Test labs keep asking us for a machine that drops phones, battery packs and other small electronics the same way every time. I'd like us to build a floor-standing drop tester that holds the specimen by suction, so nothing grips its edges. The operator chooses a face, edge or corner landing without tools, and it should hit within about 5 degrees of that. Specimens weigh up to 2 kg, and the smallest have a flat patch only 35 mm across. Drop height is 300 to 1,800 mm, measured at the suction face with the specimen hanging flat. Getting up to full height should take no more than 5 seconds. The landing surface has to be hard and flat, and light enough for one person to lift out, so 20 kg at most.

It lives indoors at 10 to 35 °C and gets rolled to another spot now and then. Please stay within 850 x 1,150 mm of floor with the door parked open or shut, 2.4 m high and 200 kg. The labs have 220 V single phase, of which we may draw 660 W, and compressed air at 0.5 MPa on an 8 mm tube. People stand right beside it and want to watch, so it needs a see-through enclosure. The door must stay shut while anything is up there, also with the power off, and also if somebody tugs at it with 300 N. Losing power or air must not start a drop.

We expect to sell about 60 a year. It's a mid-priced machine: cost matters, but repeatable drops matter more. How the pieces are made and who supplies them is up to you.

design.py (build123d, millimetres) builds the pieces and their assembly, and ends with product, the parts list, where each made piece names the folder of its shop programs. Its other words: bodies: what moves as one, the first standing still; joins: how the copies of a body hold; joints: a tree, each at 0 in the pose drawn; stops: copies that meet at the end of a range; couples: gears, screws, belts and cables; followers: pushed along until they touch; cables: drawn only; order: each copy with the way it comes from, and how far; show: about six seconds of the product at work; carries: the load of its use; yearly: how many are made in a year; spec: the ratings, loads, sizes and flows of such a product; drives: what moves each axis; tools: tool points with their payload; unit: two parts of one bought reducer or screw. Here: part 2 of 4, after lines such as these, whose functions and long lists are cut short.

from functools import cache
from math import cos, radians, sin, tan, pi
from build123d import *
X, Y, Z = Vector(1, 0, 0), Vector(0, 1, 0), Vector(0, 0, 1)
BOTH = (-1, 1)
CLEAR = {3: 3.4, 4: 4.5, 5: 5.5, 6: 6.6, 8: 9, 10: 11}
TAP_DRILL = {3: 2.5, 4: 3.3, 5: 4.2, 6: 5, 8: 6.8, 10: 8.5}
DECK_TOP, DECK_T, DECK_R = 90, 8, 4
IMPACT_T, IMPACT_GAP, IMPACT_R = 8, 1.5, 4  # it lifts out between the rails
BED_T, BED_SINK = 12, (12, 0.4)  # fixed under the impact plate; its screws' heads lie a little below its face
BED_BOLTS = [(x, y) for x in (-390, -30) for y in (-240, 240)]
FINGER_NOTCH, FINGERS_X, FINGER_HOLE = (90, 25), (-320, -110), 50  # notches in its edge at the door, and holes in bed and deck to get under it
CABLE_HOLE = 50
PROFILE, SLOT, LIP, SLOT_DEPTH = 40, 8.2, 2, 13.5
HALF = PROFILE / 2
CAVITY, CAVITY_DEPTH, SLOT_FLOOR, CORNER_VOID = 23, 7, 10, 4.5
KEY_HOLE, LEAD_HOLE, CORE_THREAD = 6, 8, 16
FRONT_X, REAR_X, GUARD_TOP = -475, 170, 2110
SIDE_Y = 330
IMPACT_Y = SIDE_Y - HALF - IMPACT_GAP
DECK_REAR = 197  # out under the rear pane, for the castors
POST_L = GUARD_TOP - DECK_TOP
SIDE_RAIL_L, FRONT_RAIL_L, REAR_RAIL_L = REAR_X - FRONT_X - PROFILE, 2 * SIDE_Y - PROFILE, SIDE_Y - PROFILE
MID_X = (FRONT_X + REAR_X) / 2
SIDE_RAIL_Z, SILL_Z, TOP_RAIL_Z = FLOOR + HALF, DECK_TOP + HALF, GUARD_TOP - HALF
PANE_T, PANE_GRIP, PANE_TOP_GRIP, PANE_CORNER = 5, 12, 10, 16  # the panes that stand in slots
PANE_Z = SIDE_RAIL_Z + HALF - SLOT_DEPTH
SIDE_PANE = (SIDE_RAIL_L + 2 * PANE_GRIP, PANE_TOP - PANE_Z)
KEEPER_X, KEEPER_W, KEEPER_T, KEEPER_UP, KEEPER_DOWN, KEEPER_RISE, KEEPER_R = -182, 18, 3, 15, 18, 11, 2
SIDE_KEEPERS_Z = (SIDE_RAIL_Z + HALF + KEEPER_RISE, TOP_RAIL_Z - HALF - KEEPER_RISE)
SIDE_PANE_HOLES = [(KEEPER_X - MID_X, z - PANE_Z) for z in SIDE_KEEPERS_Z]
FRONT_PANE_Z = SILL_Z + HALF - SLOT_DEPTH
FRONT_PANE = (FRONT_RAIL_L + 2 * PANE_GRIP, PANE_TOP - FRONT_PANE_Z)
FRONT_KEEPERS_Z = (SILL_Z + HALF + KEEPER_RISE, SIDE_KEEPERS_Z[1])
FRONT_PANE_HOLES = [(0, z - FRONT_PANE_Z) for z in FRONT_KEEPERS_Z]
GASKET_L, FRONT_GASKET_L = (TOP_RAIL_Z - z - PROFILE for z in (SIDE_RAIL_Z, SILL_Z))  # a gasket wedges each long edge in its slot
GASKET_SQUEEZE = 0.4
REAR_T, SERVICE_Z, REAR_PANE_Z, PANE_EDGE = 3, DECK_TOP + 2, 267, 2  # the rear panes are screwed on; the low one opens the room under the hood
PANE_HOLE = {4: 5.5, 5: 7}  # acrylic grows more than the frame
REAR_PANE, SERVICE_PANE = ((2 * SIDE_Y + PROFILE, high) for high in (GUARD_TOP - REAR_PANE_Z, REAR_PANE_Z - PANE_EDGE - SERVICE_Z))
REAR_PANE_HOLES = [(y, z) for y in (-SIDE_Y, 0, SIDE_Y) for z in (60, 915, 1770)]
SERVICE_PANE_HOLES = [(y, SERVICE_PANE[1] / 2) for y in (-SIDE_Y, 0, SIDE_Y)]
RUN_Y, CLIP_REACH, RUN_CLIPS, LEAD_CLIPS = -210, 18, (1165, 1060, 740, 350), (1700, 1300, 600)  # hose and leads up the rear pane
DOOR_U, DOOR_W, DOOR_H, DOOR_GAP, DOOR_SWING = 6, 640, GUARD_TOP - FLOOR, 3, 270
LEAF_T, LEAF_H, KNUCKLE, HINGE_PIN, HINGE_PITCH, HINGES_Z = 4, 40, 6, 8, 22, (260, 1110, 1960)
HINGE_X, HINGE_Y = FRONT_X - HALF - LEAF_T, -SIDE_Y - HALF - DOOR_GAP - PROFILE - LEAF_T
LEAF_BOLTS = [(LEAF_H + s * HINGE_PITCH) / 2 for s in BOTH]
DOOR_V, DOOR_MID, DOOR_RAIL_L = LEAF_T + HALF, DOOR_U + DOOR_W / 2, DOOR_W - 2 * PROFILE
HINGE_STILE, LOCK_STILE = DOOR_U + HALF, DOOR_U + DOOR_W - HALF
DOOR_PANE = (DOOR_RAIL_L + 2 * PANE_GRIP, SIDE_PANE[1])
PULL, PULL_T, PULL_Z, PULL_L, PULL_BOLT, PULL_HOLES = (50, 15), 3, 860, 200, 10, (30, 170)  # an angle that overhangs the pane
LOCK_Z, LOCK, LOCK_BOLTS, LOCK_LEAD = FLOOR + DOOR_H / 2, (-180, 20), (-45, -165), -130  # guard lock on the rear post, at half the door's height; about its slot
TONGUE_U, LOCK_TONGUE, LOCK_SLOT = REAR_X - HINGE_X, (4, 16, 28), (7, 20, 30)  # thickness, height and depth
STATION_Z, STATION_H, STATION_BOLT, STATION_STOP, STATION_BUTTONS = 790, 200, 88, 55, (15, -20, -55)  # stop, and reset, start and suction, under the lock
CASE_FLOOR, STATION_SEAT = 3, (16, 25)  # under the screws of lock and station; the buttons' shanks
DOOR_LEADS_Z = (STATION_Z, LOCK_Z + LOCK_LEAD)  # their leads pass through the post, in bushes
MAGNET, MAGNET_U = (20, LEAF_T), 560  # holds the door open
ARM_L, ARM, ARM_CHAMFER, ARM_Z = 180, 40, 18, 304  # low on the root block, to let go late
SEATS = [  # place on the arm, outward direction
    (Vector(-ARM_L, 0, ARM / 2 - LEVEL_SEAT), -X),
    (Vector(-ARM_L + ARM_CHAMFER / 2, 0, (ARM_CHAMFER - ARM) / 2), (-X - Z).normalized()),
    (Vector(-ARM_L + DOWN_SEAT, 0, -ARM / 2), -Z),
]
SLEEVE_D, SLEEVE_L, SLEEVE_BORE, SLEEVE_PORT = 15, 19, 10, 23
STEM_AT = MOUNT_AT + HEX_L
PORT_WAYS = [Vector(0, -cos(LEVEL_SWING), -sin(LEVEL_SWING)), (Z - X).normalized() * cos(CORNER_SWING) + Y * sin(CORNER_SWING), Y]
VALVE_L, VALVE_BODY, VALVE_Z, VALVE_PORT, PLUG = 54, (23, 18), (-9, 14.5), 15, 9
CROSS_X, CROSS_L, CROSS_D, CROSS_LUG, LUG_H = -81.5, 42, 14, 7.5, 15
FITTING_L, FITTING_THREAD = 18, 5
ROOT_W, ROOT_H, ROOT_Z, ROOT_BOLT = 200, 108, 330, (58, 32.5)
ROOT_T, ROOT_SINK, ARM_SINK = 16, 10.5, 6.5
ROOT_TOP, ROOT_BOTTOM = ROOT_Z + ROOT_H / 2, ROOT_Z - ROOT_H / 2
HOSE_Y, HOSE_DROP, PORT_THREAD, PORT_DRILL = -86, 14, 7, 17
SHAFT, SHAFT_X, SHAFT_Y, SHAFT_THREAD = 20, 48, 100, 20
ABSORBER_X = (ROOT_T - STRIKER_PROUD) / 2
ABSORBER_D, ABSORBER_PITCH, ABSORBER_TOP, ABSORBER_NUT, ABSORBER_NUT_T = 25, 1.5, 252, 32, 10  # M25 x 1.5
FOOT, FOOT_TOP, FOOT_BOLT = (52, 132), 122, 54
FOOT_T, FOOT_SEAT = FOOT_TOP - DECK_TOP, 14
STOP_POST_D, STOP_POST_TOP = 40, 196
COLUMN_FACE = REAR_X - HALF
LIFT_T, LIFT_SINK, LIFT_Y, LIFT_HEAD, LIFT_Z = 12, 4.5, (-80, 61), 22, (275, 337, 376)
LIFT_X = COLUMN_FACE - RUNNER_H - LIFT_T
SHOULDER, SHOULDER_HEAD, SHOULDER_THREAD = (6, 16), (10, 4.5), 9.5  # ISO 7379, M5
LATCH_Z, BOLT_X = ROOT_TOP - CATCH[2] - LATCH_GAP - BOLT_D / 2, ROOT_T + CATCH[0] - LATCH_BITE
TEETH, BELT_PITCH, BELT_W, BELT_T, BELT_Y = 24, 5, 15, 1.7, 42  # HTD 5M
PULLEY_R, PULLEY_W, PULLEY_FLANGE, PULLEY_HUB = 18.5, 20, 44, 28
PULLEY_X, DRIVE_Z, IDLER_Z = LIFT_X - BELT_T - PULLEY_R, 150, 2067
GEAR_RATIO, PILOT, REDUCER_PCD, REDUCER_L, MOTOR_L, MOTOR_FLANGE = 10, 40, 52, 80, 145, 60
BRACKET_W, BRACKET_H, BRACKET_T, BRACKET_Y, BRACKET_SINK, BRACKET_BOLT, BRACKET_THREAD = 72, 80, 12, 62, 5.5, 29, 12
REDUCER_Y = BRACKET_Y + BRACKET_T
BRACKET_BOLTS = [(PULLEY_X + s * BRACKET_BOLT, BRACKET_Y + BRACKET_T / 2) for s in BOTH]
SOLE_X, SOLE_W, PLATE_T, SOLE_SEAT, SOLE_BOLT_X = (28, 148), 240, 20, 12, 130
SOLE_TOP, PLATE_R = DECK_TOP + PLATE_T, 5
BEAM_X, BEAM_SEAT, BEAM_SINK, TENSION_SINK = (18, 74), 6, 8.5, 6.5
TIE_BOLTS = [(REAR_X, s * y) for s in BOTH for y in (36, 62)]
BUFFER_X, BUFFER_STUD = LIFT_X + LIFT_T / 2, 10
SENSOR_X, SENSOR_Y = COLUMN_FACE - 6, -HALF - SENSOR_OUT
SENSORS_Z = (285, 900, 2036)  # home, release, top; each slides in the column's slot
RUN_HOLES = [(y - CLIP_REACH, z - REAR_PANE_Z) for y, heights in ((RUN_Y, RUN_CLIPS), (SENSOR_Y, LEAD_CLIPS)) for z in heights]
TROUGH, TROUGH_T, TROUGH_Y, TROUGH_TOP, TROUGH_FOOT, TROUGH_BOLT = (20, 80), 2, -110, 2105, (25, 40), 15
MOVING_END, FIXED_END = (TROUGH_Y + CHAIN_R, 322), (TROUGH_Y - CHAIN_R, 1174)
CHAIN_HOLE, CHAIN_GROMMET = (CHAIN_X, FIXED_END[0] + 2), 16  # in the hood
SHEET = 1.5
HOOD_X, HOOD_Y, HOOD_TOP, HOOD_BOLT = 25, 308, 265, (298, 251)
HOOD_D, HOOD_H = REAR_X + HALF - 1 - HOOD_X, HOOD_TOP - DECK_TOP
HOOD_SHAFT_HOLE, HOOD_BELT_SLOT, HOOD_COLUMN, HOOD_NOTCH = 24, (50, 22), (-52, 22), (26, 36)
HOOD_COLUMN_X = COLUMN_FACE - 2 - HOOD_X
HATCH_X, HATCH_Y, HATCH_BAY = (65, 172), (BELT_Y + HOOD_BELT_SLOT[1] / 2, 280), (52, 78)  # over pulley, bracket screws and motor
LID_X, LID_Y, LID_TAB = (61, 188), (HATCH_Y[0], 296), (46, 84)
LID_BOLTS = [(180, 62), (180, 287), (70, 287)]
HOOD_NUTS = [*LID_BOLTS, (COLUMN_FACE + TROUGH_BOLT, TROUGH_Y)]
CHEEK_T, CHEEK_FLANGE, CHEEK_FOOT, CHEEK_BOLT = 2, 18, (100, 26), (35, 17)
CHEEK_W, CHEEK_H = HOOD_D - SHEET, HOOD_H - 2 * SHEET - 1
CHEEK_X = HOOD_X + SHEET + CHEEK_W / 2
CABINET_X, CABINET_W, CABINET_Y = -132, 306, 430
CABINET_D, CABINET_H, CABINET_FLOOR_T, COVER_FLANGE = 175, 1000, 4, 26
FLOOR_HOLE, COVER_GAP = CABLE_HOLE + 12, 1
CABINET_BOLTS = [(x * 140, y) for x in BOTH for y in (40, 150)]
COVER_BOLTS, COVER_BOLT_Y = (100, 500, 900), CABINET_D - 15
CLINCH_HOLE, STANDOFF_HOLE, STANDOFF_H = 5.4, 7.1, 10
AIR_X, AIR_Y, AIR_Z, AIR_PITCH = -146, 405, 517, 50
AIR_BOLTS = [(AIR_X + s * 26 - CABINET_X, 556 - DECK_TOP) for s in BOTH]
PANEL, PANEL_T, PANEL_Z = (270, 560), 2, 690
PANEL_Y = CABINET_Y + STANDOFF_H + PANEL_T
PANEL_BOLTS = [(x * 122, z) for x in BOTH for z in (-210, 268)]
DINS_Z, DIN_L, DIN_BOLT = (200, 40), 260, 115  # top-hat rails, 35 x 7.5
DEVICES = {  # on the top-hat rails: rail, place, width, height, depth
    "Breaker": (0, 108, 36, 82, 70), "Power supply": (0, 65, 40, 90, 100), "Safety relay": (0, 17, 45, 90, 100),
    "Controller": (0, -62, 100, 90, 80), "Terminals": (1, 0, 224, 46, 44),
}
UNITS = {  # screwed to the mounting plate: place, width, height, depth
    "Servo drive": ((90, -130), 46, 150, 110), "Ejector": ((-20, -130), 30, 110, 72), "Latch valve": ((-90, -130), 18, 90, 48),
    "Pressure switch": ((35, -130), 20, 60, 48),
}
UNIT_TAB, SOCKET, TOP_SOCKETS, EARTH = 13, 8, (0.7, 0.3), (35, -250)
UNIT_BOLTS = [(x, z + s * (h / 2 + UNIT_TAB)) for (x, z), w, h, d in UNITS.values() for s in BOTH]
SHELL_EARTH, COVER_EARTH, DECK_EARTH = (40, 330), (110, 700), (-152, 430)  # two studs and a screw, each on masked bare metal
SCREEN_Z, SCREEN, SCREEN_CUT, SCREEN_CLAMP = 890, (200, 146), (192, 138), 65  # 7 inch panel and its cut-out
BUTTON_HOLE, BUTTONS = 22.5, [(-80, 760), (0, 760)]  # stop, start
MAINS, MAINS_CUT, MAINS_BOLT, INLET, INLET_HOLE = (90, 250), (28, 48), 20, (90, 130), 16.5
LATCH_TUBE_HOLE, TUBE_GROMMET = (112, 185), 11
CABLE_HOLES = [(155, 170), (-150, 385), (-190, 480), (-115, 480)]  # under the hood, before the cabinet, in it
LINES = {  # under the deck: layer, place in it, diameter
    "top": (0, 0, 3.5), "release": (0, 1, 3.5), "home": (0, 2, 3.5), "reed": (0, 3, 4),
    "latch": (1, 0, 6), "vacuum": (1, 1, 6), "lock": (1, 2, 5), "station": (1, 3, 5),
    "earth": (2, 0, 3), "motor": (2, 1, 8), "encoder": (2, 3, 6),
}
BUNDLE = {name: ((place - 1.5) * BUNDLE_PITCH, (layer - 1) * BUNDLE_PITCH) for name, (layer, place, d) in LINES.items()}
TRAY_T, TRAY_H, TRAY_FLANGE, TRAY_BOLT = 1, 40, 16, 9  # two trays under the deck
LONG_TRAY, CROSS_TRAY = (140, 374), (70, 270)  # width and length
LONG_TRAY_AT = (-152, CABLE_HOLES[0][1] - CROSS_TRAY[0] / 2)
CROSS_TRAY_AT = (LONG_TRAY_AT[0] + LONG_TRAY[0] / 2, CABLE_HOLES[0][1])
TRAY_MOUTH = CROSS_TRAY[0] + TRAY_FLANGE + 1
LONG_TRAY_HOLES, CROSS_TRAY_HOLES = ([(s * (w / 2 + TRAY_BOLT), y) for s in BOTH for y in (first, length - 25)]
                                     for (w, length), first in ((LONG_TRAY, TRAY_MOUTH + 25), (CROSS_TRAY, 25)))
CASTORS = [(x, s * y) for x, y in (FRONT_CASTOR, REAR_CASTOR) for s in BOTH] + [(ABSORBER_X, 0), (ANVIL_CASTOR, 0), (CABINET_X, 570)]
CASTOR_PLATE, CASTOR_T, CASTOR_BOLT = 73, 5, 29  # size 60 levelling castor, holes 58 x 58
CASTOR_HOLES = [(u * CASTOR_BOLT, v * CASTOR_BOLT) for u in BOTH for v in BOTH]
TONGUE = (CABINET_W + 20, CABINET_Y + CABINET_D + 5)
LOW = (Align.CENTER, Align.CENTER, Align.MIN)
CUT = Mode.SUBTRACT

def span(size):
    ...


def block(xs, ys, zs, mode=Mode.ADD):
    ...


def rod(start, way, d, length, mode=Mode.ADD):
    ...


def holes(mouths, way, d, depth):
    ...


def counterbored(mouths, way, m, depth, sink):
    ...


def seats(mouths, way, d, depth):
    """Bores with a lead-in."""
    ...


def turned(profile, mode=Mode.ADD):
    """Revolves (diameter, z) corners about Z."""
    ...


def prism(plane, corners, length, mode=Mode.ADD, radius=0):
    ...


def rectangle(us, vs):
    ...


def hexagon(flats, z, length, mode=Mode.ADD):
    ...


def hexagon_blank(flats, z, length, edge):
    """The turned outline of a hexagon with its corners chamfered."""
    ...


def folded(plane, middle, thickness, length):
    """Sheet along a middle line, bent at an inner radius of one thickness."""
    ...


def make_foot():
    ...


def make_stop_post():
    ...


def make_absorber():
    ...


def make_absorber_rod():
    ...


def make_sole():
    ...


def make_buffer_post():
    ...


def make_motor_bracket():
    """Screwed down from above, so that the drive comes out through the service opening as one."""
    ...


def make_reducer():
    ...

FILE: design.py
def make_reducer_shaft():
    with BuildPart() as shaft:
        turned([(0, -35), (14, -35), (14, -14), (16.95, -14), (16.95, 20.05), (43.95, 20.05), (43.95, 40), (0, 40)])
        block((0, 9), span(5), (-34, -14))  # key, 5 x 5
    return shaft.part


def make_reducer_input():
    with BuildPart() as sun:
        turned([(0, 40.05), (30, 40.05), (30, 45.95), (23.95, 45.95), (23.95, REDUCER_L - 5), (14, REDUCER_L - 5), (14, REDUCER_L - 30), (0, REDUCER_L - 30)])
        block((0, 9.3), span(5), (REDUCER_L - 30, REDUCER_L), CUT)
    return sun.part


def make_servo_motor():
    with BuildPart() as case:
        prism(Plane.XY, rectangle(span(MOTOR_FLANGE), span(MOTOR_FLANGE)), MOTOR_L - 25, radius=4)
        for x, y in MOTOR_BOLTS:
            block((x * 0.8, x * 2), (y * 0.8, y * 2), (8, MOTOR_L), CUT)
        rod((0, 0, MOTOR_L - 25), Z, 54, 25)  # encoder
        rod((0, 0, 0), -Z, 49.98, 3)
        for z in MOTOR_PLUGS:
            block((20, 44), span(18), (z - 9, z + 9))
        holes([(x, y, 0) for x, y in MOTOR_BOLTS], Z, CLEAR[4], 8)
        turned([(0, -3), (14.05, -3), (14.05, 15), (30, 15), (30, 80), (14.05, 80), (14.05, 110), (0, 110)], CUT)
    return case.part


def make_motor_shaft():
    with BuildPart() as rotor:
        turned([(0, -30), (14, -30), (14, 15.05), (29.5, 15.05), (29.5, 79.95), (14, 79.95), (14, 109), (0, 109)])
        block((0, 9), span(5), (-28, -8))  # key, 5 x 5
    return rotor.part


MOTOR_BOLTS = [(x * 35 * cos(pi / 4), y * 35 * sin(pi / 4)) for x in BOTH for y in BOTH]  # 70 mm circle
MOTOR_PLUGS = (70, 130)


# ---------------------------------------------------------------- deck, hood and cabinet

def deck_outline():
    x0, x1, y, (w, end) = FRONT_X - HALF, DECK_REAR, SIDE_Y + HALF, TONGUE
    return [(x0, -y), (x1, -y), (x1, y), (CABINET_X + w / 2, y), (CABINET_X + w / 2, end), (CABINET_X - w / 2, end), (CABINET_X - w / 2, y), (x0, y)]


POSTS = [(x, s * SIDE_Y) for x in (FRONT_X, REAR_X) for s in BOTH]
FOOT_BOLTS = [(ABSORBER_X, s * FOOT_BOLT) for s in BOTH]
CHEEK_SCREWS = [(CHEEK_X + u * CHEEK_BOLT[0], s * (HOOD_Y - CHEEK_BOLT[1])) for s in BOTH for u in BOTH]
CABINET_SCREWS = [(CABINET_X + x, CABINET_Y + y) for x, y in CABINET_BOLTS]
CASTOR_SCREWS = [(x + u, y + v) for x, y in CASTORS for u, v in CASTOR_HOLES]
TRAY_SCREWS = [(LONG_TRAY_AT[0] + u, LONG_TRAY_AT[1] + v) for u, v in LONG_TRAY_HOLES] + [(CROSS_TRAY_AT[0] + v, CROSS_TRAY_AT[1] - u) for u, v in CROSS_TRAY_HOLES]
DECK_HOLES = [
    (CLEAR[8], POSTS + [(REAR_X, 0)] + [(SHAFT_X, s * SHAFT_Y) for s in BOTH]), (CLEAR[10], FOOT_BOLTS), (CABLE_HOLE, CABLE_HOLES),
    (FINGER_HOLE, [(x, FINGER_NOTCH[1] - IMPACT_Y) for x in FINGERS_X]),
]
DECK_THREADS = {
    4: [DECK_EARTH],
    5: CHEEK_SCREWS + TRAY_SCREWS + BED_BOLTS,
    6: CABINET_SCREWS + CASTOR_SCREWS,
    8: [(SOLE_BOLT_X, s * SHAFT_Y) for s in BOTH],
}


def make_deck():
    with BuildPart() as deck:
        prism(Plane.XY, deck_outline(), DECK_T, radius=DECK_R)
        for d, places in [*DECK_HOLES, *DECK_THREADS.items()]:
            holes(places, Z, d, DECK_T)
    return deck.part


def make_tray(size, places, mouth=0):
    """A hat section along y, under z = 0; mouth: so much of its +x wall is left off where the other tray meets it."""
    t, w, edge = TRAY_T, (size[0] - TRAY_T) / 2, size[0] / 2 + TRAY_FLANGE
    with BuildPart() as tray:
        middle = [(-edge, -t / 2), (-w, -t / 2), (-w, t / 2 - TRAY_H), (w, t / 2 - TRAY_H), (w, -t / 2), (edge, -t / 2)]
        folded(Plane.XZ.offset(-size[1]), middle, t, size[1])
        holes(places, -Z, CLEAR[5], t)
        if mouth:
            block((size[0] / 2 - 3 * t, edge), (0, mouth), (-TRAY_H, 0), CUT)
    return tray.part


TRAYS = {"Long tray": (LONG_TRAY, LONG_TRAY_HOLES, TRAY_MOUTH), "Cross tray": (CROSS_TRAY, CROSS_TRAY_HOLES, 0)}


def make_long_tray():
    return make_tray(*TRAYS["Long tray"])


def make_cross_tray():
    return make_tray(*TRAYS["Cross tray"])


def make_landing(thickness):
    """The outline that the impact plate shares with its bed."""
    x0, x1 = FRONT_X + HALF + IMPACT_GAP, HOOD_X - IMPACT_GAP
    notch_x, (wide, deep) = ABSORBER_X - FOOT[0] / 2 - IMPACT_GAP, FINGER_NOTCH
    with BuildPart() as landing:
        block((x0, x1), (-IMPACT_Y, IMPACT_Y), (0, thickness))
        prism(Plane.XY, rectangle((notch_x, x1 + 2 * IMPACT_R), span(FOOT[1] + 2 * IMPACT_GAP)), thickness, CUT, IMPACT_R)
        for x in FINGERS_X:
            prism(Plane.XY, rectangle([x + u for u in span(wide)], (-IMPACT_Y - deep, deep - IMPACT_Y)), thickness, CUT, deep / 2)
    return landing.part


def make_impact_plate():
    return make_landing(IMPACT_T)


def make_bed():
    with BuildPart() as bed:
        add(make_landing(BED_T))
        holes([(x, FINGER_NOTCH[1] - IMPACT_Y) for x in FINGERS_X], Z, FINGER_HOLE, BED_T)
        holes(BED_BOLTS, Z, CLEAR[5], BED_T)
        with Locations(*[Plane((x, y, BED_T), z_dir=-Z) for x, y in BED_BOLTS]):
            Cone(BED_SINK[0] / 2, 0, BED_SINK[0] / 2, align=LOW, mode=CUT)
    return bed.part


def hatch_outline():
    """The belt's slot and the hatch behind it, as one opening."""
    (x0, x1), (y0, y1), (bay_x, bay_y), slot = HATCH_X, HATCH_Y, HATCH_BAY, HATCH_Y[0] - HOOD_BELT_SLOT[1]
    return [(x0, slot), (x0 + HOOD_BELT_SLOT[0], slot), (x0 + HOOD_BELT_SLOT[0], y0), (x1, y0), (x1, y1), (x0, y1), (x0, bay_y), (bay_x, bay_y), (bay_x, y0), (x0, y0)]


def lid_outline():
    (x0, x1), (y0, y1), (tab_x, tab_y) = LID_X, LID_Y, LID_TAB
    return [(tab_x, y0), (x1, y0), (x1, y1), (x0, y1), (x0, tab_y), (tab_x, tab_y)]


def make_hood_lid():
    """It lifts straight off, clear of shaft and belt."""
    with BuildPart() as lid:
        prism(Plane.XY, lid_outline(), SHEET, radius=PANE_EDGE)
        holes(LID_BOLTS, Z, CLEAR[4], SHEET)
    return lid.part


def make_hood():
    t, top = SHEET, HOOD_H
    with BuildPart() as hood:
        folded(Plane.XZ.offset(-HOOD_Y), [(t / 2, 0), (t / 2, top - t / 2), (HOOD_D, top - t / 2)], t, 2 * HOOD_Y)
        holes([(SHAFT_X - HOOD_X, s * SHAFT_Y, top) for s in BOTH], -Z, HOOD_SHAFT_HOLE, t)
        holes([(BUFFER_X - HOOD_X, 0, top)], -Z, CLEAR[8], t)
        holes([(0, s * HOOD_BOLT[0], HOOD_BOLT[1] - DECK_TOP) for s in BOTH], X, CLEAR[4], t)
        holes([(x - HOOD_X, y, top) for x, y in HOOD_NUTS], -Z, CLINCH_HOLE, t)
        holes([(CHAIN_HOLE[0] - HOOD_X, CHAIN_HOLE[1], top)], -Z, CHAIN_GROMMET, t)
        prism(Plane.XY.offset(top - t), [(x - HOOD_X, y) for x, y in hatch_outline()], t, CUT)
        block((HOOD_COLUMN_X, HOOD_D), HOOD_COLUMN, (top - t, top), CUT)
        block((HOOD_D - HOOD_NOTCH[0], HOOD_D), [RUN_Y + y for y in span(HOOD_NOTCH[1])], (top - t, top), CUT)
    return hood.part


@cache
def make_hood_cheek():
    t, w = CHEEK_T, CHEEK_W / 2 - CHEEK_T / 2
    with BuildPart() as cheek:
        folded(Plane.XY.offset(2 * t), [(-w, CHEEK_FLANGE), (-w, t / 2), (w, t / 2), (w, CHEEK_FLANGE)], t, CHEEK_H - 2 * t)
        folded(Plane.YZ.offset(-CHEEK_FOOT[0] / 2), [(t / 2, 3 * t), (t / 2, t / 2), (CHEEK_FOOT[1], t / 2)], t, CHEEK_FOOT[0])
        holes([(s * CHEEK_BOLT[0], CHEEK_BOLT[1], 0) for s in BOTH], Z, CLEAR[5], t)
        holes([(-CHEEK_W / 2, HOOD_Y - HOOD_BOLT[0], HOOD_BOLT[1] - DECK_TOP)], X, CLINCH_HOLE, CHEEK_W)
    return cheek.part


def make_cabinet_shell():
    t, w, end = SHEET, (CABINET_W - SHEET) / 2, CABINET_D - SHEET
    with BuildPart() as shell:
        folded(Plane.XY, [(-w, end), (-w, t / 2), (w, t / 2), (w, end)], t, CABINET_H)
        holes([(x, 0, z) for x, z in AIR_BOLTS], Y, CLINCH_HOLE, t)
        holes([(x, 0, PANEL_Z + z) for x, z in PANEL_BOLTS], Y, STANDOFF_HOLE, t)
        holes([(-CABINET_W / 2, COVER_BOLT_Y, z) for z in COVER_BOLTS], X, CLINCH_HOLE, CABINET_W)
        holes([(LATCH_TUBE_HOLE[0], 0, LATCH_TUBE_HOLE[1])], Y, TUBE_GROMMET, t)
        holes([(CABINET_W / 2, *INLET)], -X, INLET_HOLE, t)
        holes([(CABINET_W / 2, *SHELL_EARTH)], -X, 4, t)
        holes([(CABINET_W / 2, MAINS[0] + s * MAINS_BOLT, MAINS[1]) for s in BOTH], -X, CLEAR[3], t)
        with Locations((w, *MAINS)):
            Box(2 * t, *MAINS_CUT, mode=CUT)
    return shell.part


def cabinet_outline():
    w, c = CABINET_W / 2 - SHEET, 2 * SHEET
    return [(c - w, SHEET), (w - c, SHEET), (w, SHEET + c), (w, CABINET_D - c), (w - c, CABINET_D), (c - w, CABINET_D), (-w, CABINET_D - c), (-w, SHEET + c)]


def make_cabinet_roof():
    with BuildPart() as roof:
        prism(Plane.XY, cabinet_outline(), SHEET)
    return roof.part


def make_cabinet_floor():
    with BuildPart() as floor:
        prism(Plane.XY, cabinet_outline(), CABINET_FLOOR_T)
        holes(CABINET_BOLTS, Z, CLEAR[6], CABINET_FLOOR_T)
        holes([(x - CABINET_X, y - CABINET_Y) for x, y in CABLE_HOLES[2:]], Z, FLOOR_HOLE, CABINET_FLOOR_T)
    return floor.part


def make_cabinet_cover():
    t, w, face = SHEET, (CABINET_W + SHEET) / 2, CABINET_D + SHEET / 2
    with BuildPart() as cover:
        folded(Plane.XY.offset(COVER_GAP), [(-w, CABINET_D - COVER_FLANGE), (-w, face), (w, face), (w, CABINET_D - COVER_FLANGE)], t, CABINET_H - COVER_GAP)
        holes([(-w - t, COVER_BOLT_Y, z) for z in COVER_BOLTS], X, CLEAR[4], 2 * (w + t))
        holes([(COVER_EARTH[0], CABINET_D, COVER_EARTH[1])], Y, 4, t)
        holes([(x, CABINET_D, z) for x, z in BUTTONS], Y, BUTTON_HOLE, t)
        with Locations((0, face, SCREEN_Z)):
            Box(SCREEN_CUT[0], 2 * t, SCREEN_CUT[1], mode=CUT)
    return cover.part


DIN_BOLTS = [(s * DIN_BOLT, z) for z in DINS_Z for s in BOTH]
PANEL_NUTS = DIN_BOLTS + UNIT_BOLTS + [EARTH]


def make_mounting_plate():
    with BuildPart() as plate:
        prism(Plane.XZ, rectangle(span(PANEL[0]), span(PANEL[1])), PANEL_T, radius=DECK_R)
        holes([(x, 0, z) for x, z in PANEL_BOLTS], -Y, CLEAR[4], PANEL_T)
        holes([(x, 0, z) for x, z in PANEL_NUTS], -Y, CLINCH_HOLE, PANEL_T)
    return plate.part


# ---------------------------------------------------------------- guard

def profile_section():
    """Outline and voids of the slotted profile."""
    half_slot = [(HALF, SLOT / 2), (HALF - LIP, SLOT / 2), (HALF - LIP, CAVITY / 2), (HALF - CAVITY_DEPTH, CAVITY / 2), (HALF - SLOT_DEPTH, SLOT_FLOOR / 2)]
    side = [(HALF, 1 - HALF), *[(u, -v) for u, v in half_slot], *reversed(half_slot), (HALF, HALF - 1)]
    void = rectangle(*[(HALF - LIP - CORNER_VOID, HALF - LIP)] * 2)
    quarters = [lambda u, v: (u, v), lambda u, v: (-v, u), lambda u, v: (-u, -v), lambda u, v: (v, -u)]
    return [turn(*p) for turn in quarters for p in side], [[turn(*p) for p in void] for turn in quarters]


@cache
def make_profile(length, threads=(), across_x=(), across_y=(), leads=()):
    """Profile along z. threads: the tapped ends, 0 and 1; across: heights of the holes for the hexagon key; leads: of those for a lead."""
    outline, voids = profile_section()
    with BuildPart() as profile:
        with BuildSketch():
            Polygon(outline, align=None)
            for void in voids:
                Polygon(void, align=None, mode=CUT)
            Circle(TAP_DRILL[8] / 2, mode=CUT)
        extrude(amount=length)
        for end in threads:
            holes([Z * end * length], Z * (1 - 2 * end), 8, CORE_THREAD)
        for way, heights, d in ((X, across_x, KEY_HOLE), (Y, across_y, KEY_HOLE), (Y, leads, LEAD_HOLE)):
            if heights:
                holes([Z * z - way * HALF for z in heights], way, d, PROFILE)
    return profile.part


PROFILES = {
    "Guard post": (POST_L, (0,), (SIDE_RAIL_Z - DECK_TOP, POST_L - HALF), (SILL_Z - DECK_TOP, POST_L - HALF)),
    "Lock post": (POST_L, (0,), (SIDE_RAIL_Z - DECK_TOP, POST_L - HALF), (POST_L - HALF,), tuple(z - DECK_TOP for z in DOOR_LEADS_Z)),
    "Column": (POST_L, (0, 1)),
    "Side rail": (SIDE_RAIL_L, (0, 1)), "Front rail": (FRONT_RAIL_L, (0, 1)), "Rear rail": (REAR_RAIL_L, (0,)),
    "Door stile": (DOOR_H, (), (HALF, DOOR_H - HALF)), "Door rail": (DOOR_RAIL_L, (0, 1)),
}


def make_guard_post():
    return make_profile(*PROFILES["Guard post"])


def make_lock_post():
    return make_profile(*PROFILES["Lock post"])


def make_door_stile():
    return make_profile(*PROFILES["Door stile"])


def make_door_rail():
    return make_profile(*PROFILES["Door rail"])


def make_column():
    return make_profile(*PROFILES["Column"])


def make_side_rail():
    return make_profile(*PROFILES["Side rail"])


def make_front_rail():
    return make_profile(*PROFILES["Front rail"])


def make_rear_rail():
    return make_profile(*PROFILES["Rear rail"])


def pane_outline(size, corner):
    w, h, c = size[0] / 2, size[1], corner
    return [(c - w, 0), (w - c, 0), (w, c), (w, h - c), (w - c, h), (c - w, h), (-w, h - c), (-w, c)]


def make_pane(outline, places, m, thickness):
    with BuildPart() as pane:
        prism(Plane.XY, outline, thickness)
        if places:
            holes(places, Z, PANE_HOLE[m], thickness)
    return pane.part


PANES = {
    "Side pane": (pane_outline(SIDE_PANE, PANE_CORNER), SIDE_PANE_HOLES, 4, PANE_T),
    "Front pane": (pane_outline(FRONT_PANE, PANE_CORNER), FRONT_PANE_HOLES, 4, PANE_T),
    "Rear pane": (pane_outline(REAR_PANE, PANE_EDGE), REAR_PANE_HOLES + RUN_HOLES, 5, REAR_T),
    "Service pane": (pane_outline(SERVICE_PANE, PANE_EDGE), SERVICE_PANE_HOLES, 5, REAR_T),
    "Door pane": (pane_outline(DOOR_PANE, PANE_CORNER), [], 4, PANE_T),
}


def make_side_pane():
    return make_pane(*PANES["Side pane"])


def make_front_pane():
    return make_pane(*PANES["Front pane"])


def make_rear_pane():
    return make_pane(*PANES["Rear pane"])


def make_service_pane():
    return make_pane(*PANES["Service pane"])


def make_door_pane():
    return make_pane(*PANES["Door pane"])


def pull_section():
    (wide, high), t = PULL, PULL_T
    return [(0, 0), (-wide, 0), (-wide, -high), (t - wide, -high), (t - wide, -t), (0, -t)]


def make_door_pull():
    with BuildPart() as pull:
        prism(Plane.XY, pull_section(), PULL_L)
        holes([(-PULL_BOLT, 0, z) for z in PULL_HOLES], -Y, CLEAR[5], PULL_T)
    return pull.part


@cache
def make_pane_keeper():
    with BuildPart() as keeper:
        prism(Plane.XY, rectangle(span(KEEPER_W), (-KEEPER_DOWN, KEEPER_UP)), KEEPER_T, radius=KEEPER_R)
        Hole(CLEAR[4] / 2)
    return keeper.part


# ---------------------------------------------------------------- other bought parts

KEY = {3: 2.5, 4: 3, 5: 4, 6: 5, 8: 6, 10: 8}


@cache
def make_cap_screw(m, length):
    head = {3: 5.5, 4: 7, 5: 8.5, 6: 10, 8: 13, 10: 16}[m]
    with BuildPart() as screw:
        turned([(0, -length), (m - 1, -length), (m, 0.5 - length), (m, 0), (head, 0), (head, 0.9 * m), (head - 0.2 * m, m), (0, m)])
        hexagon(KEY[m], 0.45 * m, m, CUT)
    return screw.part


@cache
def make_button_screw(m, length):
    head, high = {3: 5.7, 4: 7.6, 5: 9.5, 8: 14}[m], 0.55 * m
    with BuildPart() as screw:
        with BuildSketch(Plane.XZ):
            with BuildLine():
                Polyline((0.38 * m, high), (0, high), (0, -length), (m / 2 - 0.5, -length), (m / 2, 0.5 - length), (m / 2, 0), (head / 2, 0), (head / 2, 0.08 * m))
                RadiusArc((head / 2, 0.08 * m), (0.38 * m, high), -1.1 * m)
            make_face()
        revolve(axis=Axis.Z)
        hexagon(0.62 * m, 0.22 * m, m, CUT)
    return screw.part


@cache
def make_countersunk_screw(m, length):
    with BuildPart() as screw:
        turned([(0, -length), (m - 1, -length), (m, 0.5 - length), (m, -0.62 * m), (2.24 * m, 0), (0, 0)])
        hexagon(0.6 * m, -0.44 * m, m, CUT)
    return screw.part


def make_shoulder_screw():
    (d, length), (head, high) = SHOULDER, SHOULDER_HEAD
    with BuildPart() as screw:
        turned([(0, -length - SHOULDER_THREAD), (5, -length - SHOULDER_THREAD), (5, -length), (d, -length), (d, 0), (head, 0), (head, high), (0, high)])
        hexagon(3, high - 2.5, high, CUT)
    return screw.part


def make_set_screw(m, length):
    with BuildPart() as screw:
        turned([(0, -length), (m - 1, -length), (m, 0.5 - length), (m, 0), (0, 0)])
        hexagon(m / 2, -0.6 * m, m, CUT)
    return screw.part


@cache
def make_nut(m, flats, high):
    with BuildPart() as nut:
        turned([(m, 0), *hexagon_blank(flats - 0.2, 0, high, min(flats / 20, high / 4)), (m, high)])
        hexagon(flats, 0, high, Mode.INTERSECT)
    return nut.part


@cache
def make_locking_nut():
    with BuildPart() as nut:
        add(make_nut(10, 16, 8.4))
        turned([(10, 8.4), (15, 8.4), (12.8, 11.4), (10, 11.4)])
    return nut.part


@cache
def make_ring(bore, outside, high):
    with BuildPart() as ring:
        Cylinder(outside / 2, high, align=LOW)
        Hole(bore / 2)
    return ring.part


@cache
def make_pin(d, length):
    with BuildPart() as pin:
        Cylinder(d / 2, length, align=LOW)
        chamfer(pin.edges().filter_by(GeomType.CIRCLE), d / 10)
    return pin.part


@cache
def make_o_ring():
    with BuildPart() as ring:
        Torus(4.5, 0.5)
    return ring.part


@cache
def make_circlip(bore, outside, high, gap):
    with BuildPart() as clip:
        Cylinder(outside / 2, high, align=LOW)
        Hole(bore / 2)
        block((0, outside), span(gap), (0, high), CUT)
    return clip.part


@cache
def make_slot_nut():
    with BuildPart() as nut:
        prism(Plane.YZ.offset(-8), [(-4, -0.5), (-4, -LIP), (-9, -LIP), (-9, -6.5), (9, -6.5), (9, -LIP), (4, -LIP), (4, -0.5)], 16)
        Hole(2.5)
    return nut.part


@cache
def make_clinch_nut():
    with BuildPart() as nut:
        turned([(4, -0.9), (CLINCH_HOLE, -0.9), (CLINCH_HOLE, 0), (7.9, 0), (7.9, 2), (4, 2)])
    return nut.part


@cache
def make_stud():
    with BuildPart() as stud:
        turned([(0, 0), (4, 0), (4, 7.5), (3, 8), (0, 8)])
    return stud.part


@cache
def make_castor():
    high = DECK_TOP - DECK_T
    with BuildPart() as castor:
        prism(Plane.XY.offset(-CASTOR_T), rectangle(span(CASTOR_PLATE), span(CASTOR_PLATE)), CASTOR_T, radius=6)
        holes([(x, y, 0) for x, y in CASTOR_HOLES], -Z, CLEAR[6], CASTOR_T)
        rod((0, 0, 0), -Z, 60, 14)  # swivel
        prism(Plane.XZ.offset(-20), [(-40, -14), (28, -14), (42, -52), (38, -66), (22, -66), (0, -48), (-40, -48)], 40)
        block((2, 60), span(28), (-high, -26), CUT)
        rod((30, -20, -55), Y, 8, 40)
        rod((30, -12.5, -55), Y, 50, 25)  # wheel
        rod((-22, 0, -34), -Z, 44, 9)  # thumb wheel
        rod((-22, 0, -48), -Z, 12, high - 48)
        rod((-22, 0, -high), Z, 44, 12)  # pad
    return castor.part


@cache
def make_grommet(hole, wall):
    bore, rim = hole - 4, hole + 6
    with BuildPart() as grommet:
        turned([(bore, -2), (hole - 1, -2), (hole + 1.6, 0), (hole, 0), (hole, wall), (rim, wall), (rim, wall + 2), (bore, wall + 2)])
    return grommet.part


def make_cable_entry():
    with BuildPart() as entry:
        add(make_grommet(CABLE_HOLE, DECK_T))
        rod((0, 0, 0), Z, CABLE_HOLE - 2, DECK_T)
        for name, (layer, place, d) in LINES.items():
            if name != "latch":
                holes([BUNDLE[name]], Z, d, DECK_T)
    return entry.part


def make_buffer(high):
    with BuildPart() as buffer:
        rod((0, 0, 0), -Z, 16, high)
        rod((0, 0, 0), Z, 6, BUFFER_STUD)
    return buffer.part


@cache
def make_sensor():
    with BuildPart() as sensor:
        turned([(0, 0), (10.5, 0), (10.5, 1), (12, 1), (12, 36), (8, 36), (6, 40), (0, 40)])
    return sensor.part


@cache
def make_cable_clip():
    with BuildPart() as clip:
        block((-8, CLIP_REACH), span(14), (0, 3))
        rod((CLIP_REACH, -7, 11), Y, 22, 14)
        rod((CLIP_REACH, -7, 11), Y, 17, 14, CUT)
        holes([(0, 0, 0)], Z, CLEAR[5], 3)
    return clip.part


@cache
def make_post_leaf():
    slot = -SIDE_Y - HINGE_Y
    with BuildPart() as leaf:
        block((0, LEAF_T), (0, slot + 10), (-LEAF_H, 0))
        rod((0, 0, 0), -Z, 2 * KNUCKLE, LEAF_H)
        turned([(0, 0), (HINGE_PIN - 0.05, 0), (HINGE_PIN - 0.05, 29), (HINGE_PIN - 2, 30), (0, 30)])
        holes([(0, slot, -z) for z in LEAF_BOLTS], X, CLEAR[5], LEAF_T)
    return leaf.part


@cache
def make_door_leaf():
    with BuildPart() as leaf:
        block((0, HINGE_STILE + 12), (0, LEAF_T), (0, LEAF_H))
        rod((0, 0, 0), Z, 2 * KNUCKLE, LEAF_H)
        seats([(0, 0, 0)], Z, HINGE_PIN, 32)
        holes([(HINGE_STILE, 0, z) for z in LEAF_BOLTS], Y, CLEAR[5], LEAF_T)
    return leaf.part


@cache
def make_gasket(length):
    """y = 0 lies on the pane, x = 0 at the profile's face; the barb hooks behind the slot's lip."""
    gap = (SLOT + PANE_T + KEEPER_T) / 2 - PANE_T + GASKET_SQUEEZE
    with BuildPart() as gasket:
        prism(Plane.XY.offset(-length / 2), [(-3, 0), (8, 0), (8, 2), (LIP, gap + 1.2), (LIP, gap), (0, gap), (0, gap + 2), (-1.5, gap + 2)], length)
    return gasket.part

def make_door_switch():
    with BuildPart() as lock:
        prism(Plane.XY, rectangle(span(PROFILE), LOCK), PROFILE, radius=3)
        block(span(LOCK_SLOT[0]), span(LOCK_SLOT[1]), (PROFILE - LOCK_SLOT[2], PROFILE), CUT)
        counterbored([(0, y, PROFILE) for y in LOCK_BOLTS], -Z, 5, PROFILE, PROFILE - CASE_FLOOR)
        rod((0, sum(LOCK) / 2, PROFILE), Z, 14, 3)  # key release
    return lock.part


def make_door_tag():
    """A strap on the stile, with the tongue that the lock's pin enters."""
    thick, high, deep = LOCK_TONGUE
    u = TONGUE_U - LOCK_STILE
    with BuildPart() as tag:
        block((-12, u + thick / 2), (0, LEAF_T), span(LEAF_H))
        block((u - thick / 2, u + thick / 2), (LEAF_T, LEAF_T + deep), span(high))
        holes([(u - thick / 2, LEAF_T + deep - 8, 0)], X, 8, thick)
        holes([(0, 0, s * HINGE_PITCH / 2) for s in BOTH], Y, CLEAR[5], LEAF_T)
    return tag.part


def make_door_station():
    with BuildPart() as case:
        prism(Plane.XY, rectangle(span(PROFILE), span(STATION_H)), PROFILE, radius=3)
        counterbored([(0, s * STATION_BOLT, PROFILE) for s in BOTH], -Z, 5, PROFILE, PROFILE - CASE_FLOOR)
        holes([(0, y, PROFILE) for y in (STATION_STOP, *STATION_BUTTONS)], -Z, *STATION_SEAT)
    return case.part


def make_station_stop():
    with BuildPart() as button:
        turned([(0, 0), (22, 0), (22, 10), (32, 10), (32, 16), (20, 20), (0, 20)])
        rod((0, 0, 0), -Z, *STATION_SEAT)
    return button.part


@cache
def make_station_button():
    with BuildPart() as button:
        turned([(0, 0), (24, 0), (24, 3), (19, 3), (19, 5), (0, 5)])
        rod((0, 0, 0), -Z, *STATION_SEAT)
    return button.part


@cache
def make_catch_disc():
    """The pot magnet, and its steel strike; countersunk for M5."""
    d, high = MAGNET
    with BuildPart() as disc:
        turned([(CLEAR[5], 0), (d, 0), (d, high), (11.2, high), (CLEAR[5], high - (11.2 - CLEAR[5]) / 2)])
    return disc.part


@cache
def make_earth_lug():
    with BuildPart() as lug:
        Cylinder(4, 0.8, align=LOW)
        block((0, 8), span(4), (0, 0.8))
        rod((6, 0, 2.2), X, 4.4, 8)
        Hole(2.15)
    return lug.part


def make_air_unit():
    """Bodies of the filter-regulator and the lubricator, on their bracket."""
    wall, up = CABINET_Y - AIR_Y, AIR_BOLTS[0][1] + DECK_TOP - AIR_Z
    with BuildPart() as unit:
        turned([(0, -20), (39, -20), (39, 10), (34, 16), (30, 16), (30, 22), (36, 22), (36, 28), (28, 28), (26, 58), (0, 58)])
        rod((AIR_PITCH, 0, -20), Z, 39, 30)
        rod((AIR_PITCH, 0, 10), Z, 16, 24)
        block((-20, AIR_PITCH + 20), span(24), (-10, 12))
        rod((0, 0, 7), -Y, 16, 26)
        block(span(40), (0, wall), (20, 22))
        block(span(66), (wall - 2, wall), (20, up + 8))
        holes([(x + CABINET_X - AIR_X, wall, up) for x, z in AIR_BOLTS], -Y, CLEAR[4], 2)
        holes([(-20, 0, 0)], X, 13.2, 10)  # G1/4
        holes([(AIR_PITCH + 20, 0, 0)], -X, 13.2, 10)
    return unit.part


@cache
def make_bowl():
    with BuildPart() as bowl:
        turned([(0, -52), (14, -52), (26, -46), (30, -6), (33, -6), (33, 0), (26, 0), (22, -44), (12, -49), (0, -49)])
        for z in range(-40, -14, 4):
            rod(Z * z, Z, 31.5 + z / 10, 1.2)
        turned([(0, 0), (26, 0), (22, -44), (0, -44)], CUT)
    return bowl.part


def make_filter_element():
    with BuildPart() as element:
        turned([(0, 0), (20, 0), (20, -14), (23.5, -16), (23.5, -17), (0, -17)])  # with its baffle
    return element.part


def make_drain():
    with BuildPart() as drain:
        turned([(0, 0), (13, 0), (13, -2), (17, -2), (17, -4), (11, -4), (11, -11), (5, -11), (5, -25), (0, -25)])
    return drain.part


def make_gauge():
    with BuildPart() as gauge:
        turned([(0, 0), (36, 0), (44, 4), (44, 18), (37, 18), (37, 15), (0, 15)])
        prism(Plane.XY.offset(15.5), [(-8, -6), (-6, -8), (11, 11)], 1)
        rod(Z * 15, Z, 4, 2)
    return gauge.part


def make_dial():
    with BuildPart() as dial:
        rod((0, 0, 0), Z, 37, 0.4)
        Hole(2)
        with PolarLocations(16, 11, -45, 297):
            Box(3, 0.6, 0.8, mode=CUT)
    return dial.part


def make_air_fitting():
    with BuildPart() as fitting:
        rod((0, 0, 0), -Z, 13.2, 8)
        hexagon(14, 0, 12)
        Hole(4)
    return fitting.part


def make_air_outlet():
    with BuildPart() as fitting:
        turned([(0, -8), (13.2, -8), (13.2, 0), (14, 0), (14, 7), (10, 11), (10, 15), (0, 15)])
        hexagon(14, 1, 6)
        Hole(4)
    return fitting.part


@cache
def make_din_rail():
    with BuildPart() as rail:
        hat = [(0, 13.5), (6.5, 13.5), (6.5, 17.5), (7.5, 17.5), (7.5, 12.5), (1, 12.5)]
        prism(Plane.YZ.offset(-DIN_L / 2), hat + [(y, -z) for y, z in reversed(hat)], DIN_L)
        holes([(s * DIN_BOLT, 0, 0) for s in BOTH], Y, CLEAR[4], 1)
    return rail.part


def make_device(name):
    """A device that clips on the top-hat rail."""
    rail, place, w, h, d = DEVICES[name]
    with BuildPart() as device:
        block(span(w), (3, 0.7 * d), span(h))
        block(span(w), (3, d), span(min(h, 45)))
        block(span(w), (3, 7.5), span(34), CUT)
        block(span(w), (6.5, 7.5), span(35), CUT)
    return device.part


def make_unit(name):
    """A unit with a screw tab at each end."""
    place, w, h, d = UNITS[name]
    with BuildPart() as unit:
        block(span(w), (0, d), span(h))
        block(span(w), (0, 3), span(h + 2 * UNIT_TAB + 12))
        holes([(0, 0, s * (h / 2 + UNIT_TAB)) for s in BOTH], Y, CLEAR[4], 3)
        for k in (1, 2, 3):
            rod((0, k * d / 4 + 4, -h / 2), -Z, min(14, d / 4 - 1), SOCKET)  # sockets and ports
        for share in TOP_SOCKETS:
            rod((0, share * d, h / 2), Z, 10, SOCKET)
    return unit.part


def make_touch_screen():
    with BuildPart() as screen:
        prism(Plane.XY, rectangle(span(SCREEN[0]), span(SCREEN[1])), 7, radius=3)
        block(span(154), span(88), (6, 7), CUT)
        block(span(SCREEN_CUT[0] - 1), span(SCREEN_CUT[1] - 1), (-27, 0))
        with GridLocations(2 * SCREEN_CLAMP, SCREEN_CUT[1] - 1, 2, 2), Locations((0, 0, -SHEET - 13)):
            Box(10, 6, 4, mode=CUT)  # slots for the clamps
    return screen.part


@cache
def make_screen_clamp():
    """Hooks into the screen's case; its screw bears on the back of the cover."""
    with BuildPart() as clamp:
        block(span(12), (0, 9), (8, 18))
        block(span(10), (-3, 0), (11, 15))
        rod((0, 5, 0), Z, 4, 22)
        rod((0, 5, 22), Z, 7, 3)
    return clamp.part


def make_button(head):
    with BuildPart() as button:
        turned([(0, -44), (20, -44), (20, -14), (22, -14), (22, 0), (29, 0), (29, 8), (20, 8), (20, head / 3), (head, head / 3), (head, head / 2), (head * 0.6, head * 0.6), (0, head * 0.6)])
    return button.part


def make_mains_inlet():
    with BuildPart() as inlet:
        block(span(2 * MAINS_BOLT + 10), span(MAINS_CUT[1] + 8), (0, 3))
        block(span(MAINS_CUT[0] - 1), span(MAINS_CUT[1] - 1), (-26, 0))
        block(span(24), (-21, -4), (-14, 3), CUT)
        block(span(19), (6, 19), (3, 7))  # rocker
        holes([(s * MAINS_BOLT, 0, 0) for s in BOTH], Z, CLEAR[3], 3)
    return inlet.part


def make_air_inlet():
    with BuildPart() as inlet:
        hexagon(19, 0, 6)
        rod((0, 0, 0), Z, 14, 14)
        rod((0, 0, 0), -Z, 16, 20)
        Hole(4)
    return inlet.part


# ---------------------------------------------------------------- places

def at(x, y, z, up=Z, along=None):
    """A place whose z axis is up; a screw's head points that way."""
    return Plane((x, y, z), x_dir=along, z_dir=up).location


ARM_AT, ROOT_AT = Pos(0, 0, ARM_Z), Pos(0, 0, ROOT_Z)
HOLDERS = [ARM_AT * at(*mouth, outward, way) for (mouth, outward), way in zip(SEATS, PORT_WAYS)]
HOLDER_HEXES = [ARM_AT * at(*mouth, outward, Y) for mouth, outward in SEATS]
SLEEVES = [h * Pos(0, 0, STEM_AT + SLEEVE_L / 2) for h in HOLDERS]
SLEEVE_PORTS = [s * at(SLEEVE_PORT, 0, 0, X) for s in SLEEVES]
VALVES = [Pos(-139.5, -41, 317.5) * Rot(0, -13, 0) * Rot(38, 0, 0), Pos(-161, 14, 340) * Rot(0, 0, -17) * Rot(-22, 0, 0),
          Pos(-108, 55, 296) * Rot(0, -15, 0) * Rot(-90, 0, 0)]
VALVE_INLETS, VALVE_OUTLETS = ([v * at(s * VALVE_L / 2, 0, 0, X * s) for v in VALVES] for s in (1, -1))
CROSS_AT = Pos(CROSS_X, 0, ARM_Z + ARM / 2 + CROSS_D / 2)
CROSS_PORTS = [CROSS_AT * at(*(way * CROSS_L / 2), way) for way in (-Y, -X, Y, X)]
FITTINGS = [at(ROOT_T / 2, HOSE_Y, ROOT_TOP, Z, Y), at(ROOT_T / 2, -ROOT_W / 2, ROOT_TOP - HOSE_DROP, -Y, Z)]
FITTING_PORTS = [f * Pos(0, 0, FITTING_L) for f in FITTINGS]
TUBES = {
    "Level feed tube": (CROSS_PORTS[0], [(-88, -34, 329.5), (-100, -40, 326.5)], VALVE_INLETS[0]),
    "Corner feed tube": (CROSS_PORTS[1], [(-119, 2, 335)], VALVE_INLETS[1]),
    "Down feed tube": (CROSS_PORTS[2], [(-75, 36, 329), (-65, 49, 316)], VALVE_INLETS[2]),
    "Level cup tube": (VALVE_OUTLETS[0], [(-180, -42, 309.5), (-198, -38, 308)], SLEEVE_PORTS[0]),
    "Corner cup tube": (VALVE_OUTLETS[1], [(-198, 26, 335), (-207, 28, 320), (-208, 22, 301)], SLEEVE_PORTS[1]),
    "Down cup tube": (VALVE_OUTLETS[2], [(-146, 52, 278), (-147, 41, 262)], SLEEVE_PORTS[2]),
    "Head hose": (CROSS_PORTS[3], [(-51, -2, 335), (-41, -8, 344), (-36.5, -18, 353), (-39, -31, 366), (-46, -44, 383), (-53, -56, 400), (-57, -67, 415), (-54, -77, 426),
                                   (-42, -85, 433), (-25, -88, 434), (-2, -87, 424)], FITTING_PORTS[0]),
}

BUSH_BLOCKS = [Pos(SHAFT_X, -SHAFT_Y, ROOT_Z) * Rot(180, 0, 0), Pos(SHAFT_X, SHAFT_Y, ROOT_Z)]
DRIVE_AT = at(PULLEY_X, REDUCER_Y, DRIVE_Z, Y, X)
MOTOR_AT = DRIVE_AT * Pos(0, 0, REDUCER_L)
PULLEY_AT, IDLER_AT = (at(PULLEY_X, BELT_Y, z, Y, X) for z in (DRIVE_Z, IDLER_Z))
CYLINDER_AT = at(LIFT_X, 0, LATCH_Z, -X, Y)
IDLER_BEARINGS = [IDLER_AT * Pos(0, 0, z) for z in (-PULLEY_W / 2, PULLEY_W / 2 - 8)]
CHEEKS = [Pos(CHEEK_X, -HOOD_Y, DECK_TOP), Pos(CHEEK_X, HOOD_Y, DECK_TOP) * Rot(0, 0, 180)]
SENSOR_PLACES = [at(LIFT_X + LIFT_T + 2, SENSOR_Y, z, X, Y) for z in SENSORS_Z]
SENSOR_SLOTS = [at(REAR_X, -HALF, z, -Y, Z) for z in SENSORS_Z]

SIDE_RAILS = [at(FRONT_X + HALF, s * SIDE_Y, z, X, Y) for z in (SIDE_RAIL_Z, TOP_RAIL_Z) for s in BOTH]
FRONT_RAILS = [at(FRONT_X, HALF - SIDE_Y, z, Y, X) for z in (SILL_Z, TOP_RAIL_Z)]
REAR_RAILS = [at(REAR_X, s * (SIDE_Y - HALF), TOP_RAIL_Z, -Y * s, X) for s in BOTH]
DOOR_AT = Pos(HINGE_X, HINGE_Y) * Rot(0, 0, -DOOR_SWING)
DOOR_RAILS = [DOOR_AT * at(DOOR_U + PROFILE, DOOR_V, z, X, Y) for z in (SIDE_RAIL_Z, TOP_RAIL_Z)]
RAIL_ENDS = [(f"{name}-{k + 1}", place * (at(0, 0, PROFILES[name][0] + LIP) if end else at(0, 0, -LIP, -Z)))
             for name, places in (("Side rail", SIDE_RAILS), ("Front rail", FRONT_RAILS), ("Rear rail", REAR_RAILS), ("Door rail", DOOR_RAILS))
             for k, place in enumerate(places) for end in PROFILES[name][1]]
PANE_OUT = (PANE_T + KEEPER_T) / 2  # from the middle of a slot to the outside of its pane
SIDE_PANE_AT, FRONT_PANE_AT = at(MID_X, SIDE_Y + PANE_OUT, PANE_Z, -Y, X), at(FRONT_X - PANE_OUT, 0, FRONT_PANE_Z, X, Y)
DOOR_PANE_AT = DOOR_AT * at(DOOR_MID, DOOR_V - PANE_OUT, PANE_Z, Y, -X)
SIDE_GASKETS, DOOR_GASKETS, FRONT_GASKETS = ([pane * at(s * wide / 2, SLOT_DEPTH + high / 2, PANE_T, -Y * s, X * s) for s in BOTH] for pane, wide, high in (
    (SIDE_PANE_AT, SIDE_RAIL_L, GASKET_L), (DOOR_PANE_AT, DOOR_RAIL_L, GASKET_L), (FRONT_PANE_AT, FRONT_RAIL_L, FRONT_GASKET_L)))
KEEPERS = [at(KEEPER_X, SIDE_Y + PANE_OUT - PANE_T, z, -Y, X * way) for z, way in zip(SIDE_KEEPERS_Z, (1, -1))]
KEEPERS += [at(FRONT_X - PANE_OUT + PANE_T, 0, z, X, Y * way) for z, way in zip(FRONT_KEEPERS_Z, (1, -1))]
REAR_SLOTS = [at(REAR_X + HALF, y, foot + z, X, Z) for foot, places in ((REAR_PANE_Z, REAR_PANE_HOLES), (SERVICE_Z, SERVICE_PANE_HOLES)) for y, z in places]
HINGE_SLOTS = [at(FRONT_X - HALF, -SIDE_Y, z - h, -X, Z) for z in HINGES_Z for h in LEAF_BOLTS]
LOCK_AT, STATION_AT = (at(REAR_X, -SIDE_Y - HALF, z, -Y, X) for z in (LOCK_Z, STATION_Z))
SWITCH_SLOTS = [p * at(0, y, 0, Z, Y) for p, heights in ((LOCK_AT, LOCK_BOLTS), (STATION_AT, (STATION_BOLT, -STATION_BOLT))) for y in heights]
LEAF_SLOTS, TAG_SLOTS, PULL_SLOTS = ([DOOR_AT * at(u, LEAF_T, z, -Y, Z) for z in heights] for u, heights in (
    (HINGE_STILE, [z + h for z in HINGES_Z for h in LEAF_BOLTS]), (LOCK_STILE, [LOCK_Z + z for z in span(HINGE_PITCH)]), (LOCK_STILE, [PULL_Z + z for z in PULL_HOLES])))
DOOR_SLOTS = LEAF_SLOTS + TAG_SLOTS + PULL_SLOTS
MAGNET_SLOTS = [at(FRONT_X - HALF, HINGE_Y + MAGNET_U, TOP_RAIL_Z, -X, Y), DOOR_AT * at(MAGNET_U, LEAF_T, TOP_RAIL_Z, -Y, X)]
TIE_SLOTS = [at(x, y, GUARD_TOP, Z, Y) for x, y in TIE_BOLTS]
TROUGH_AT, TROUGH_SLOT = Pos(COLUMN_FACE, TROUGH_Y, HOOD_TOP), at(COLUMN_FACE, TROUGH_Y, TOP_RAIL_Z, -X, Y)
CHAIN_ENDS = [Pos(LIFT_X + LIFT_T, *MOVING_END), Pos(COLUMN_FACE - TROUGH_T, *FIXED_END) * Rot(0, 180, 0)]
CLIPS = [at(REAR_X + HALF, y, REAR_PANE_Z + z, -X, Y) for y, z in RUN_HOLES]
PANE_WASHERS = [p * Pos(0, 0, REAR_T) for p in REAR_SLOTS] + [p * at(0, 0, -REAR_T, -Z) for p in CLIPS]

CABINET_AT = Pos(CABINET_X, CABINET_Y, DECK_TOP)
PANEL_AT = Pos(CABINET_X, PANEL_Y, DECK_TOP + PANEL_Z)
DEVICE_PLACES = {name: PANEL_AT * Pos(x, 0, DINS_Z[rail]) for name, (rail, x, *size) in DEVICES.items()}
AIR_AT = Pos(AIR_X, AIR_Y, AIR_Z)
AIR_PORTS = [AIR_AT * at(-20, 0, 0, -X), AIR_AT * at(AIR_PITCH + 20, 0, 0, X)]
COVER_FASTENERS = [CABINET_AT * at(s * CABINET_W / 2, COVER_BOLT_Y, z, X * s) for s in BOTH for z in COVER_BOLTS]
BUTTON_PLACES = [CABINET_AT * at(x, CABINET_D + SHEET, z, Y) for x, z in BUTTONS]
MAINS_AT, INLET_AT = (CABINET_AT * at(CABINET_W / 2, *place, X, Y) for place in (MAINS, INLET))
EARTHS = [PANEL_AT * at(EARTH[0], 0, EARTH[1], Y, -Z), at(*DECK_EARTH, DECK_TOP - DECK_T, -Z, Y),  # two screws, then two studs
          CABINET_AT * at(CABINET_W / 2 - SHEET, *SHELL_EARTH, -X, -Z), CABINET_AT * at(COVER_EARTH[0], CABINET_D, COVER_EARTH[1], -Y, Z)]
BEHIND = at(0, 0, -SHEET, -Z)  # the inside of a wall, from a place on its outside


def up(distance):
    return Pos(0, 0, distance)


if __name__ == "__main__":
    assembly = Compound(children=[
        up(DECK_TOP - DECK_T) * make_deck(),  # Deck-1
        *[Pos(x, y, DECK_TOP - DECK_T) * Rot(0, 0, 180 * (x > MID_X)) * make_castor() for x, y in CASTORS],  # Castor
        *[at(x, y, DECK_TOP - DECK_T - CASTOR_T, -Z) * make_cap_screw(6, 12) for x, y in CASTOR_SCREWS],  # Castor screw
        *[Pos(x, y, DECK_TOP - DECK_T) * make_grommet(CABLE_HOLE, DECK_T) for x, y in CABLE_HOLES[:-1]],  # Grommet
        Pos(*CABLE_HOLES[-1], DECK_TOP - DECK_T) * make_cable_entry(),  # Cable entry-1
        Pos(*LONG_TRAY_AT, DECK_TOP - DECK_T) * make_long_tray(),  # Long tray-1
        Pos(*CROSS_TRAY_AT, DECK_TOP - DECK_T) * Rot(0, 0, -90) * make_cross_tray(),  # Cross tray-1
        *[at(x, y, DECK_TOP - DECK_T - TRAY_T, -Z) * make_button_screw(5, 8) for x, y in TRAY_SCREWS],  # Tray screw
        up(DECK_TOP) * make_bed(),  # Bed-1
        *[Pos(x, y, DECK_TOP + BED_T - BED_SINK[1]) * make_countersunk_screw(5, 20) for x, y in BED_BOLTS],  # Bed screw
        up(DECK_TOP + BED_T) * make_impact_plate(),  # Impact plate-1

        Pos(ABSORBER_X, 0, DECK_TOP) * make_foot(),  # Foot-1
        *[Pos(x, y, FOOT_TOP) * make_ring(10.5, 20, 2) for x, y in FOOT_BOLTS],  # Foot washer
        *[Pos(x, y, FOOT_TOP + 2) * make_cap_screw(10, 55) for x, y in FOOT_BOLTS],  # Foot screw
        *[at(x, y, DECK_TOP - DECK_T, -Z) * make_locking_nut() for x, y in FOOT_BOLTS],  # Foot nut
        Pos(ABSORBER_X, 0, FOOT_TOP - FOOT_SEAT) * make_stop_post(),  # Stop post-1
        at(ABSORBER_X, 0, DECK_TOP + BEAM_SINK, -Z) * make_cap_screw(8, 25),  # Stop post screw-1
        Pos(ABSORBER_X, 0, ABSORBER_TOP) * make_absorber(),  # Absorber-1
        Pos(ABSORBER_X, 0, ABSORBER_TOP) * make_absorber_rod(),  # Absorber rod-1
        *[Pos(ABSORBER_X, 0, STOP_POST_TOP + k * ABSORBER_NUT_T) * Rot(0, 0, 25) * make_nut(ABSORBER_D, ABSORBER_NUT, ABSORBER_NUT_T) for k in (0, 1)],  # Absorber nut

        up(DECK_TOP) * make_sole(),  # Sole-1
        *[Pos(x, y, SOLE_TOP) * make_cap_screw(8, 30) for x, y in DECK_THREADS[8]],  # Sole screw
        Pos(BUFFER_X, 0, SOLE_TOP) * make_buffer_post(),  # Buffer post-1
        Pos(PULLEY_X, REDUCER_Y, DRIVE_Z) * make_motor_bracket(),  # Motor bracket-1
        *[Pos(x, y, SOLE_TOP + BRACKET_H) * make_cap_screw(6, 90) for x, y in BRACKET_BOLTS],  # Bracket screw
        DRIVE_AT * make_reducer(),  # Reducer-1
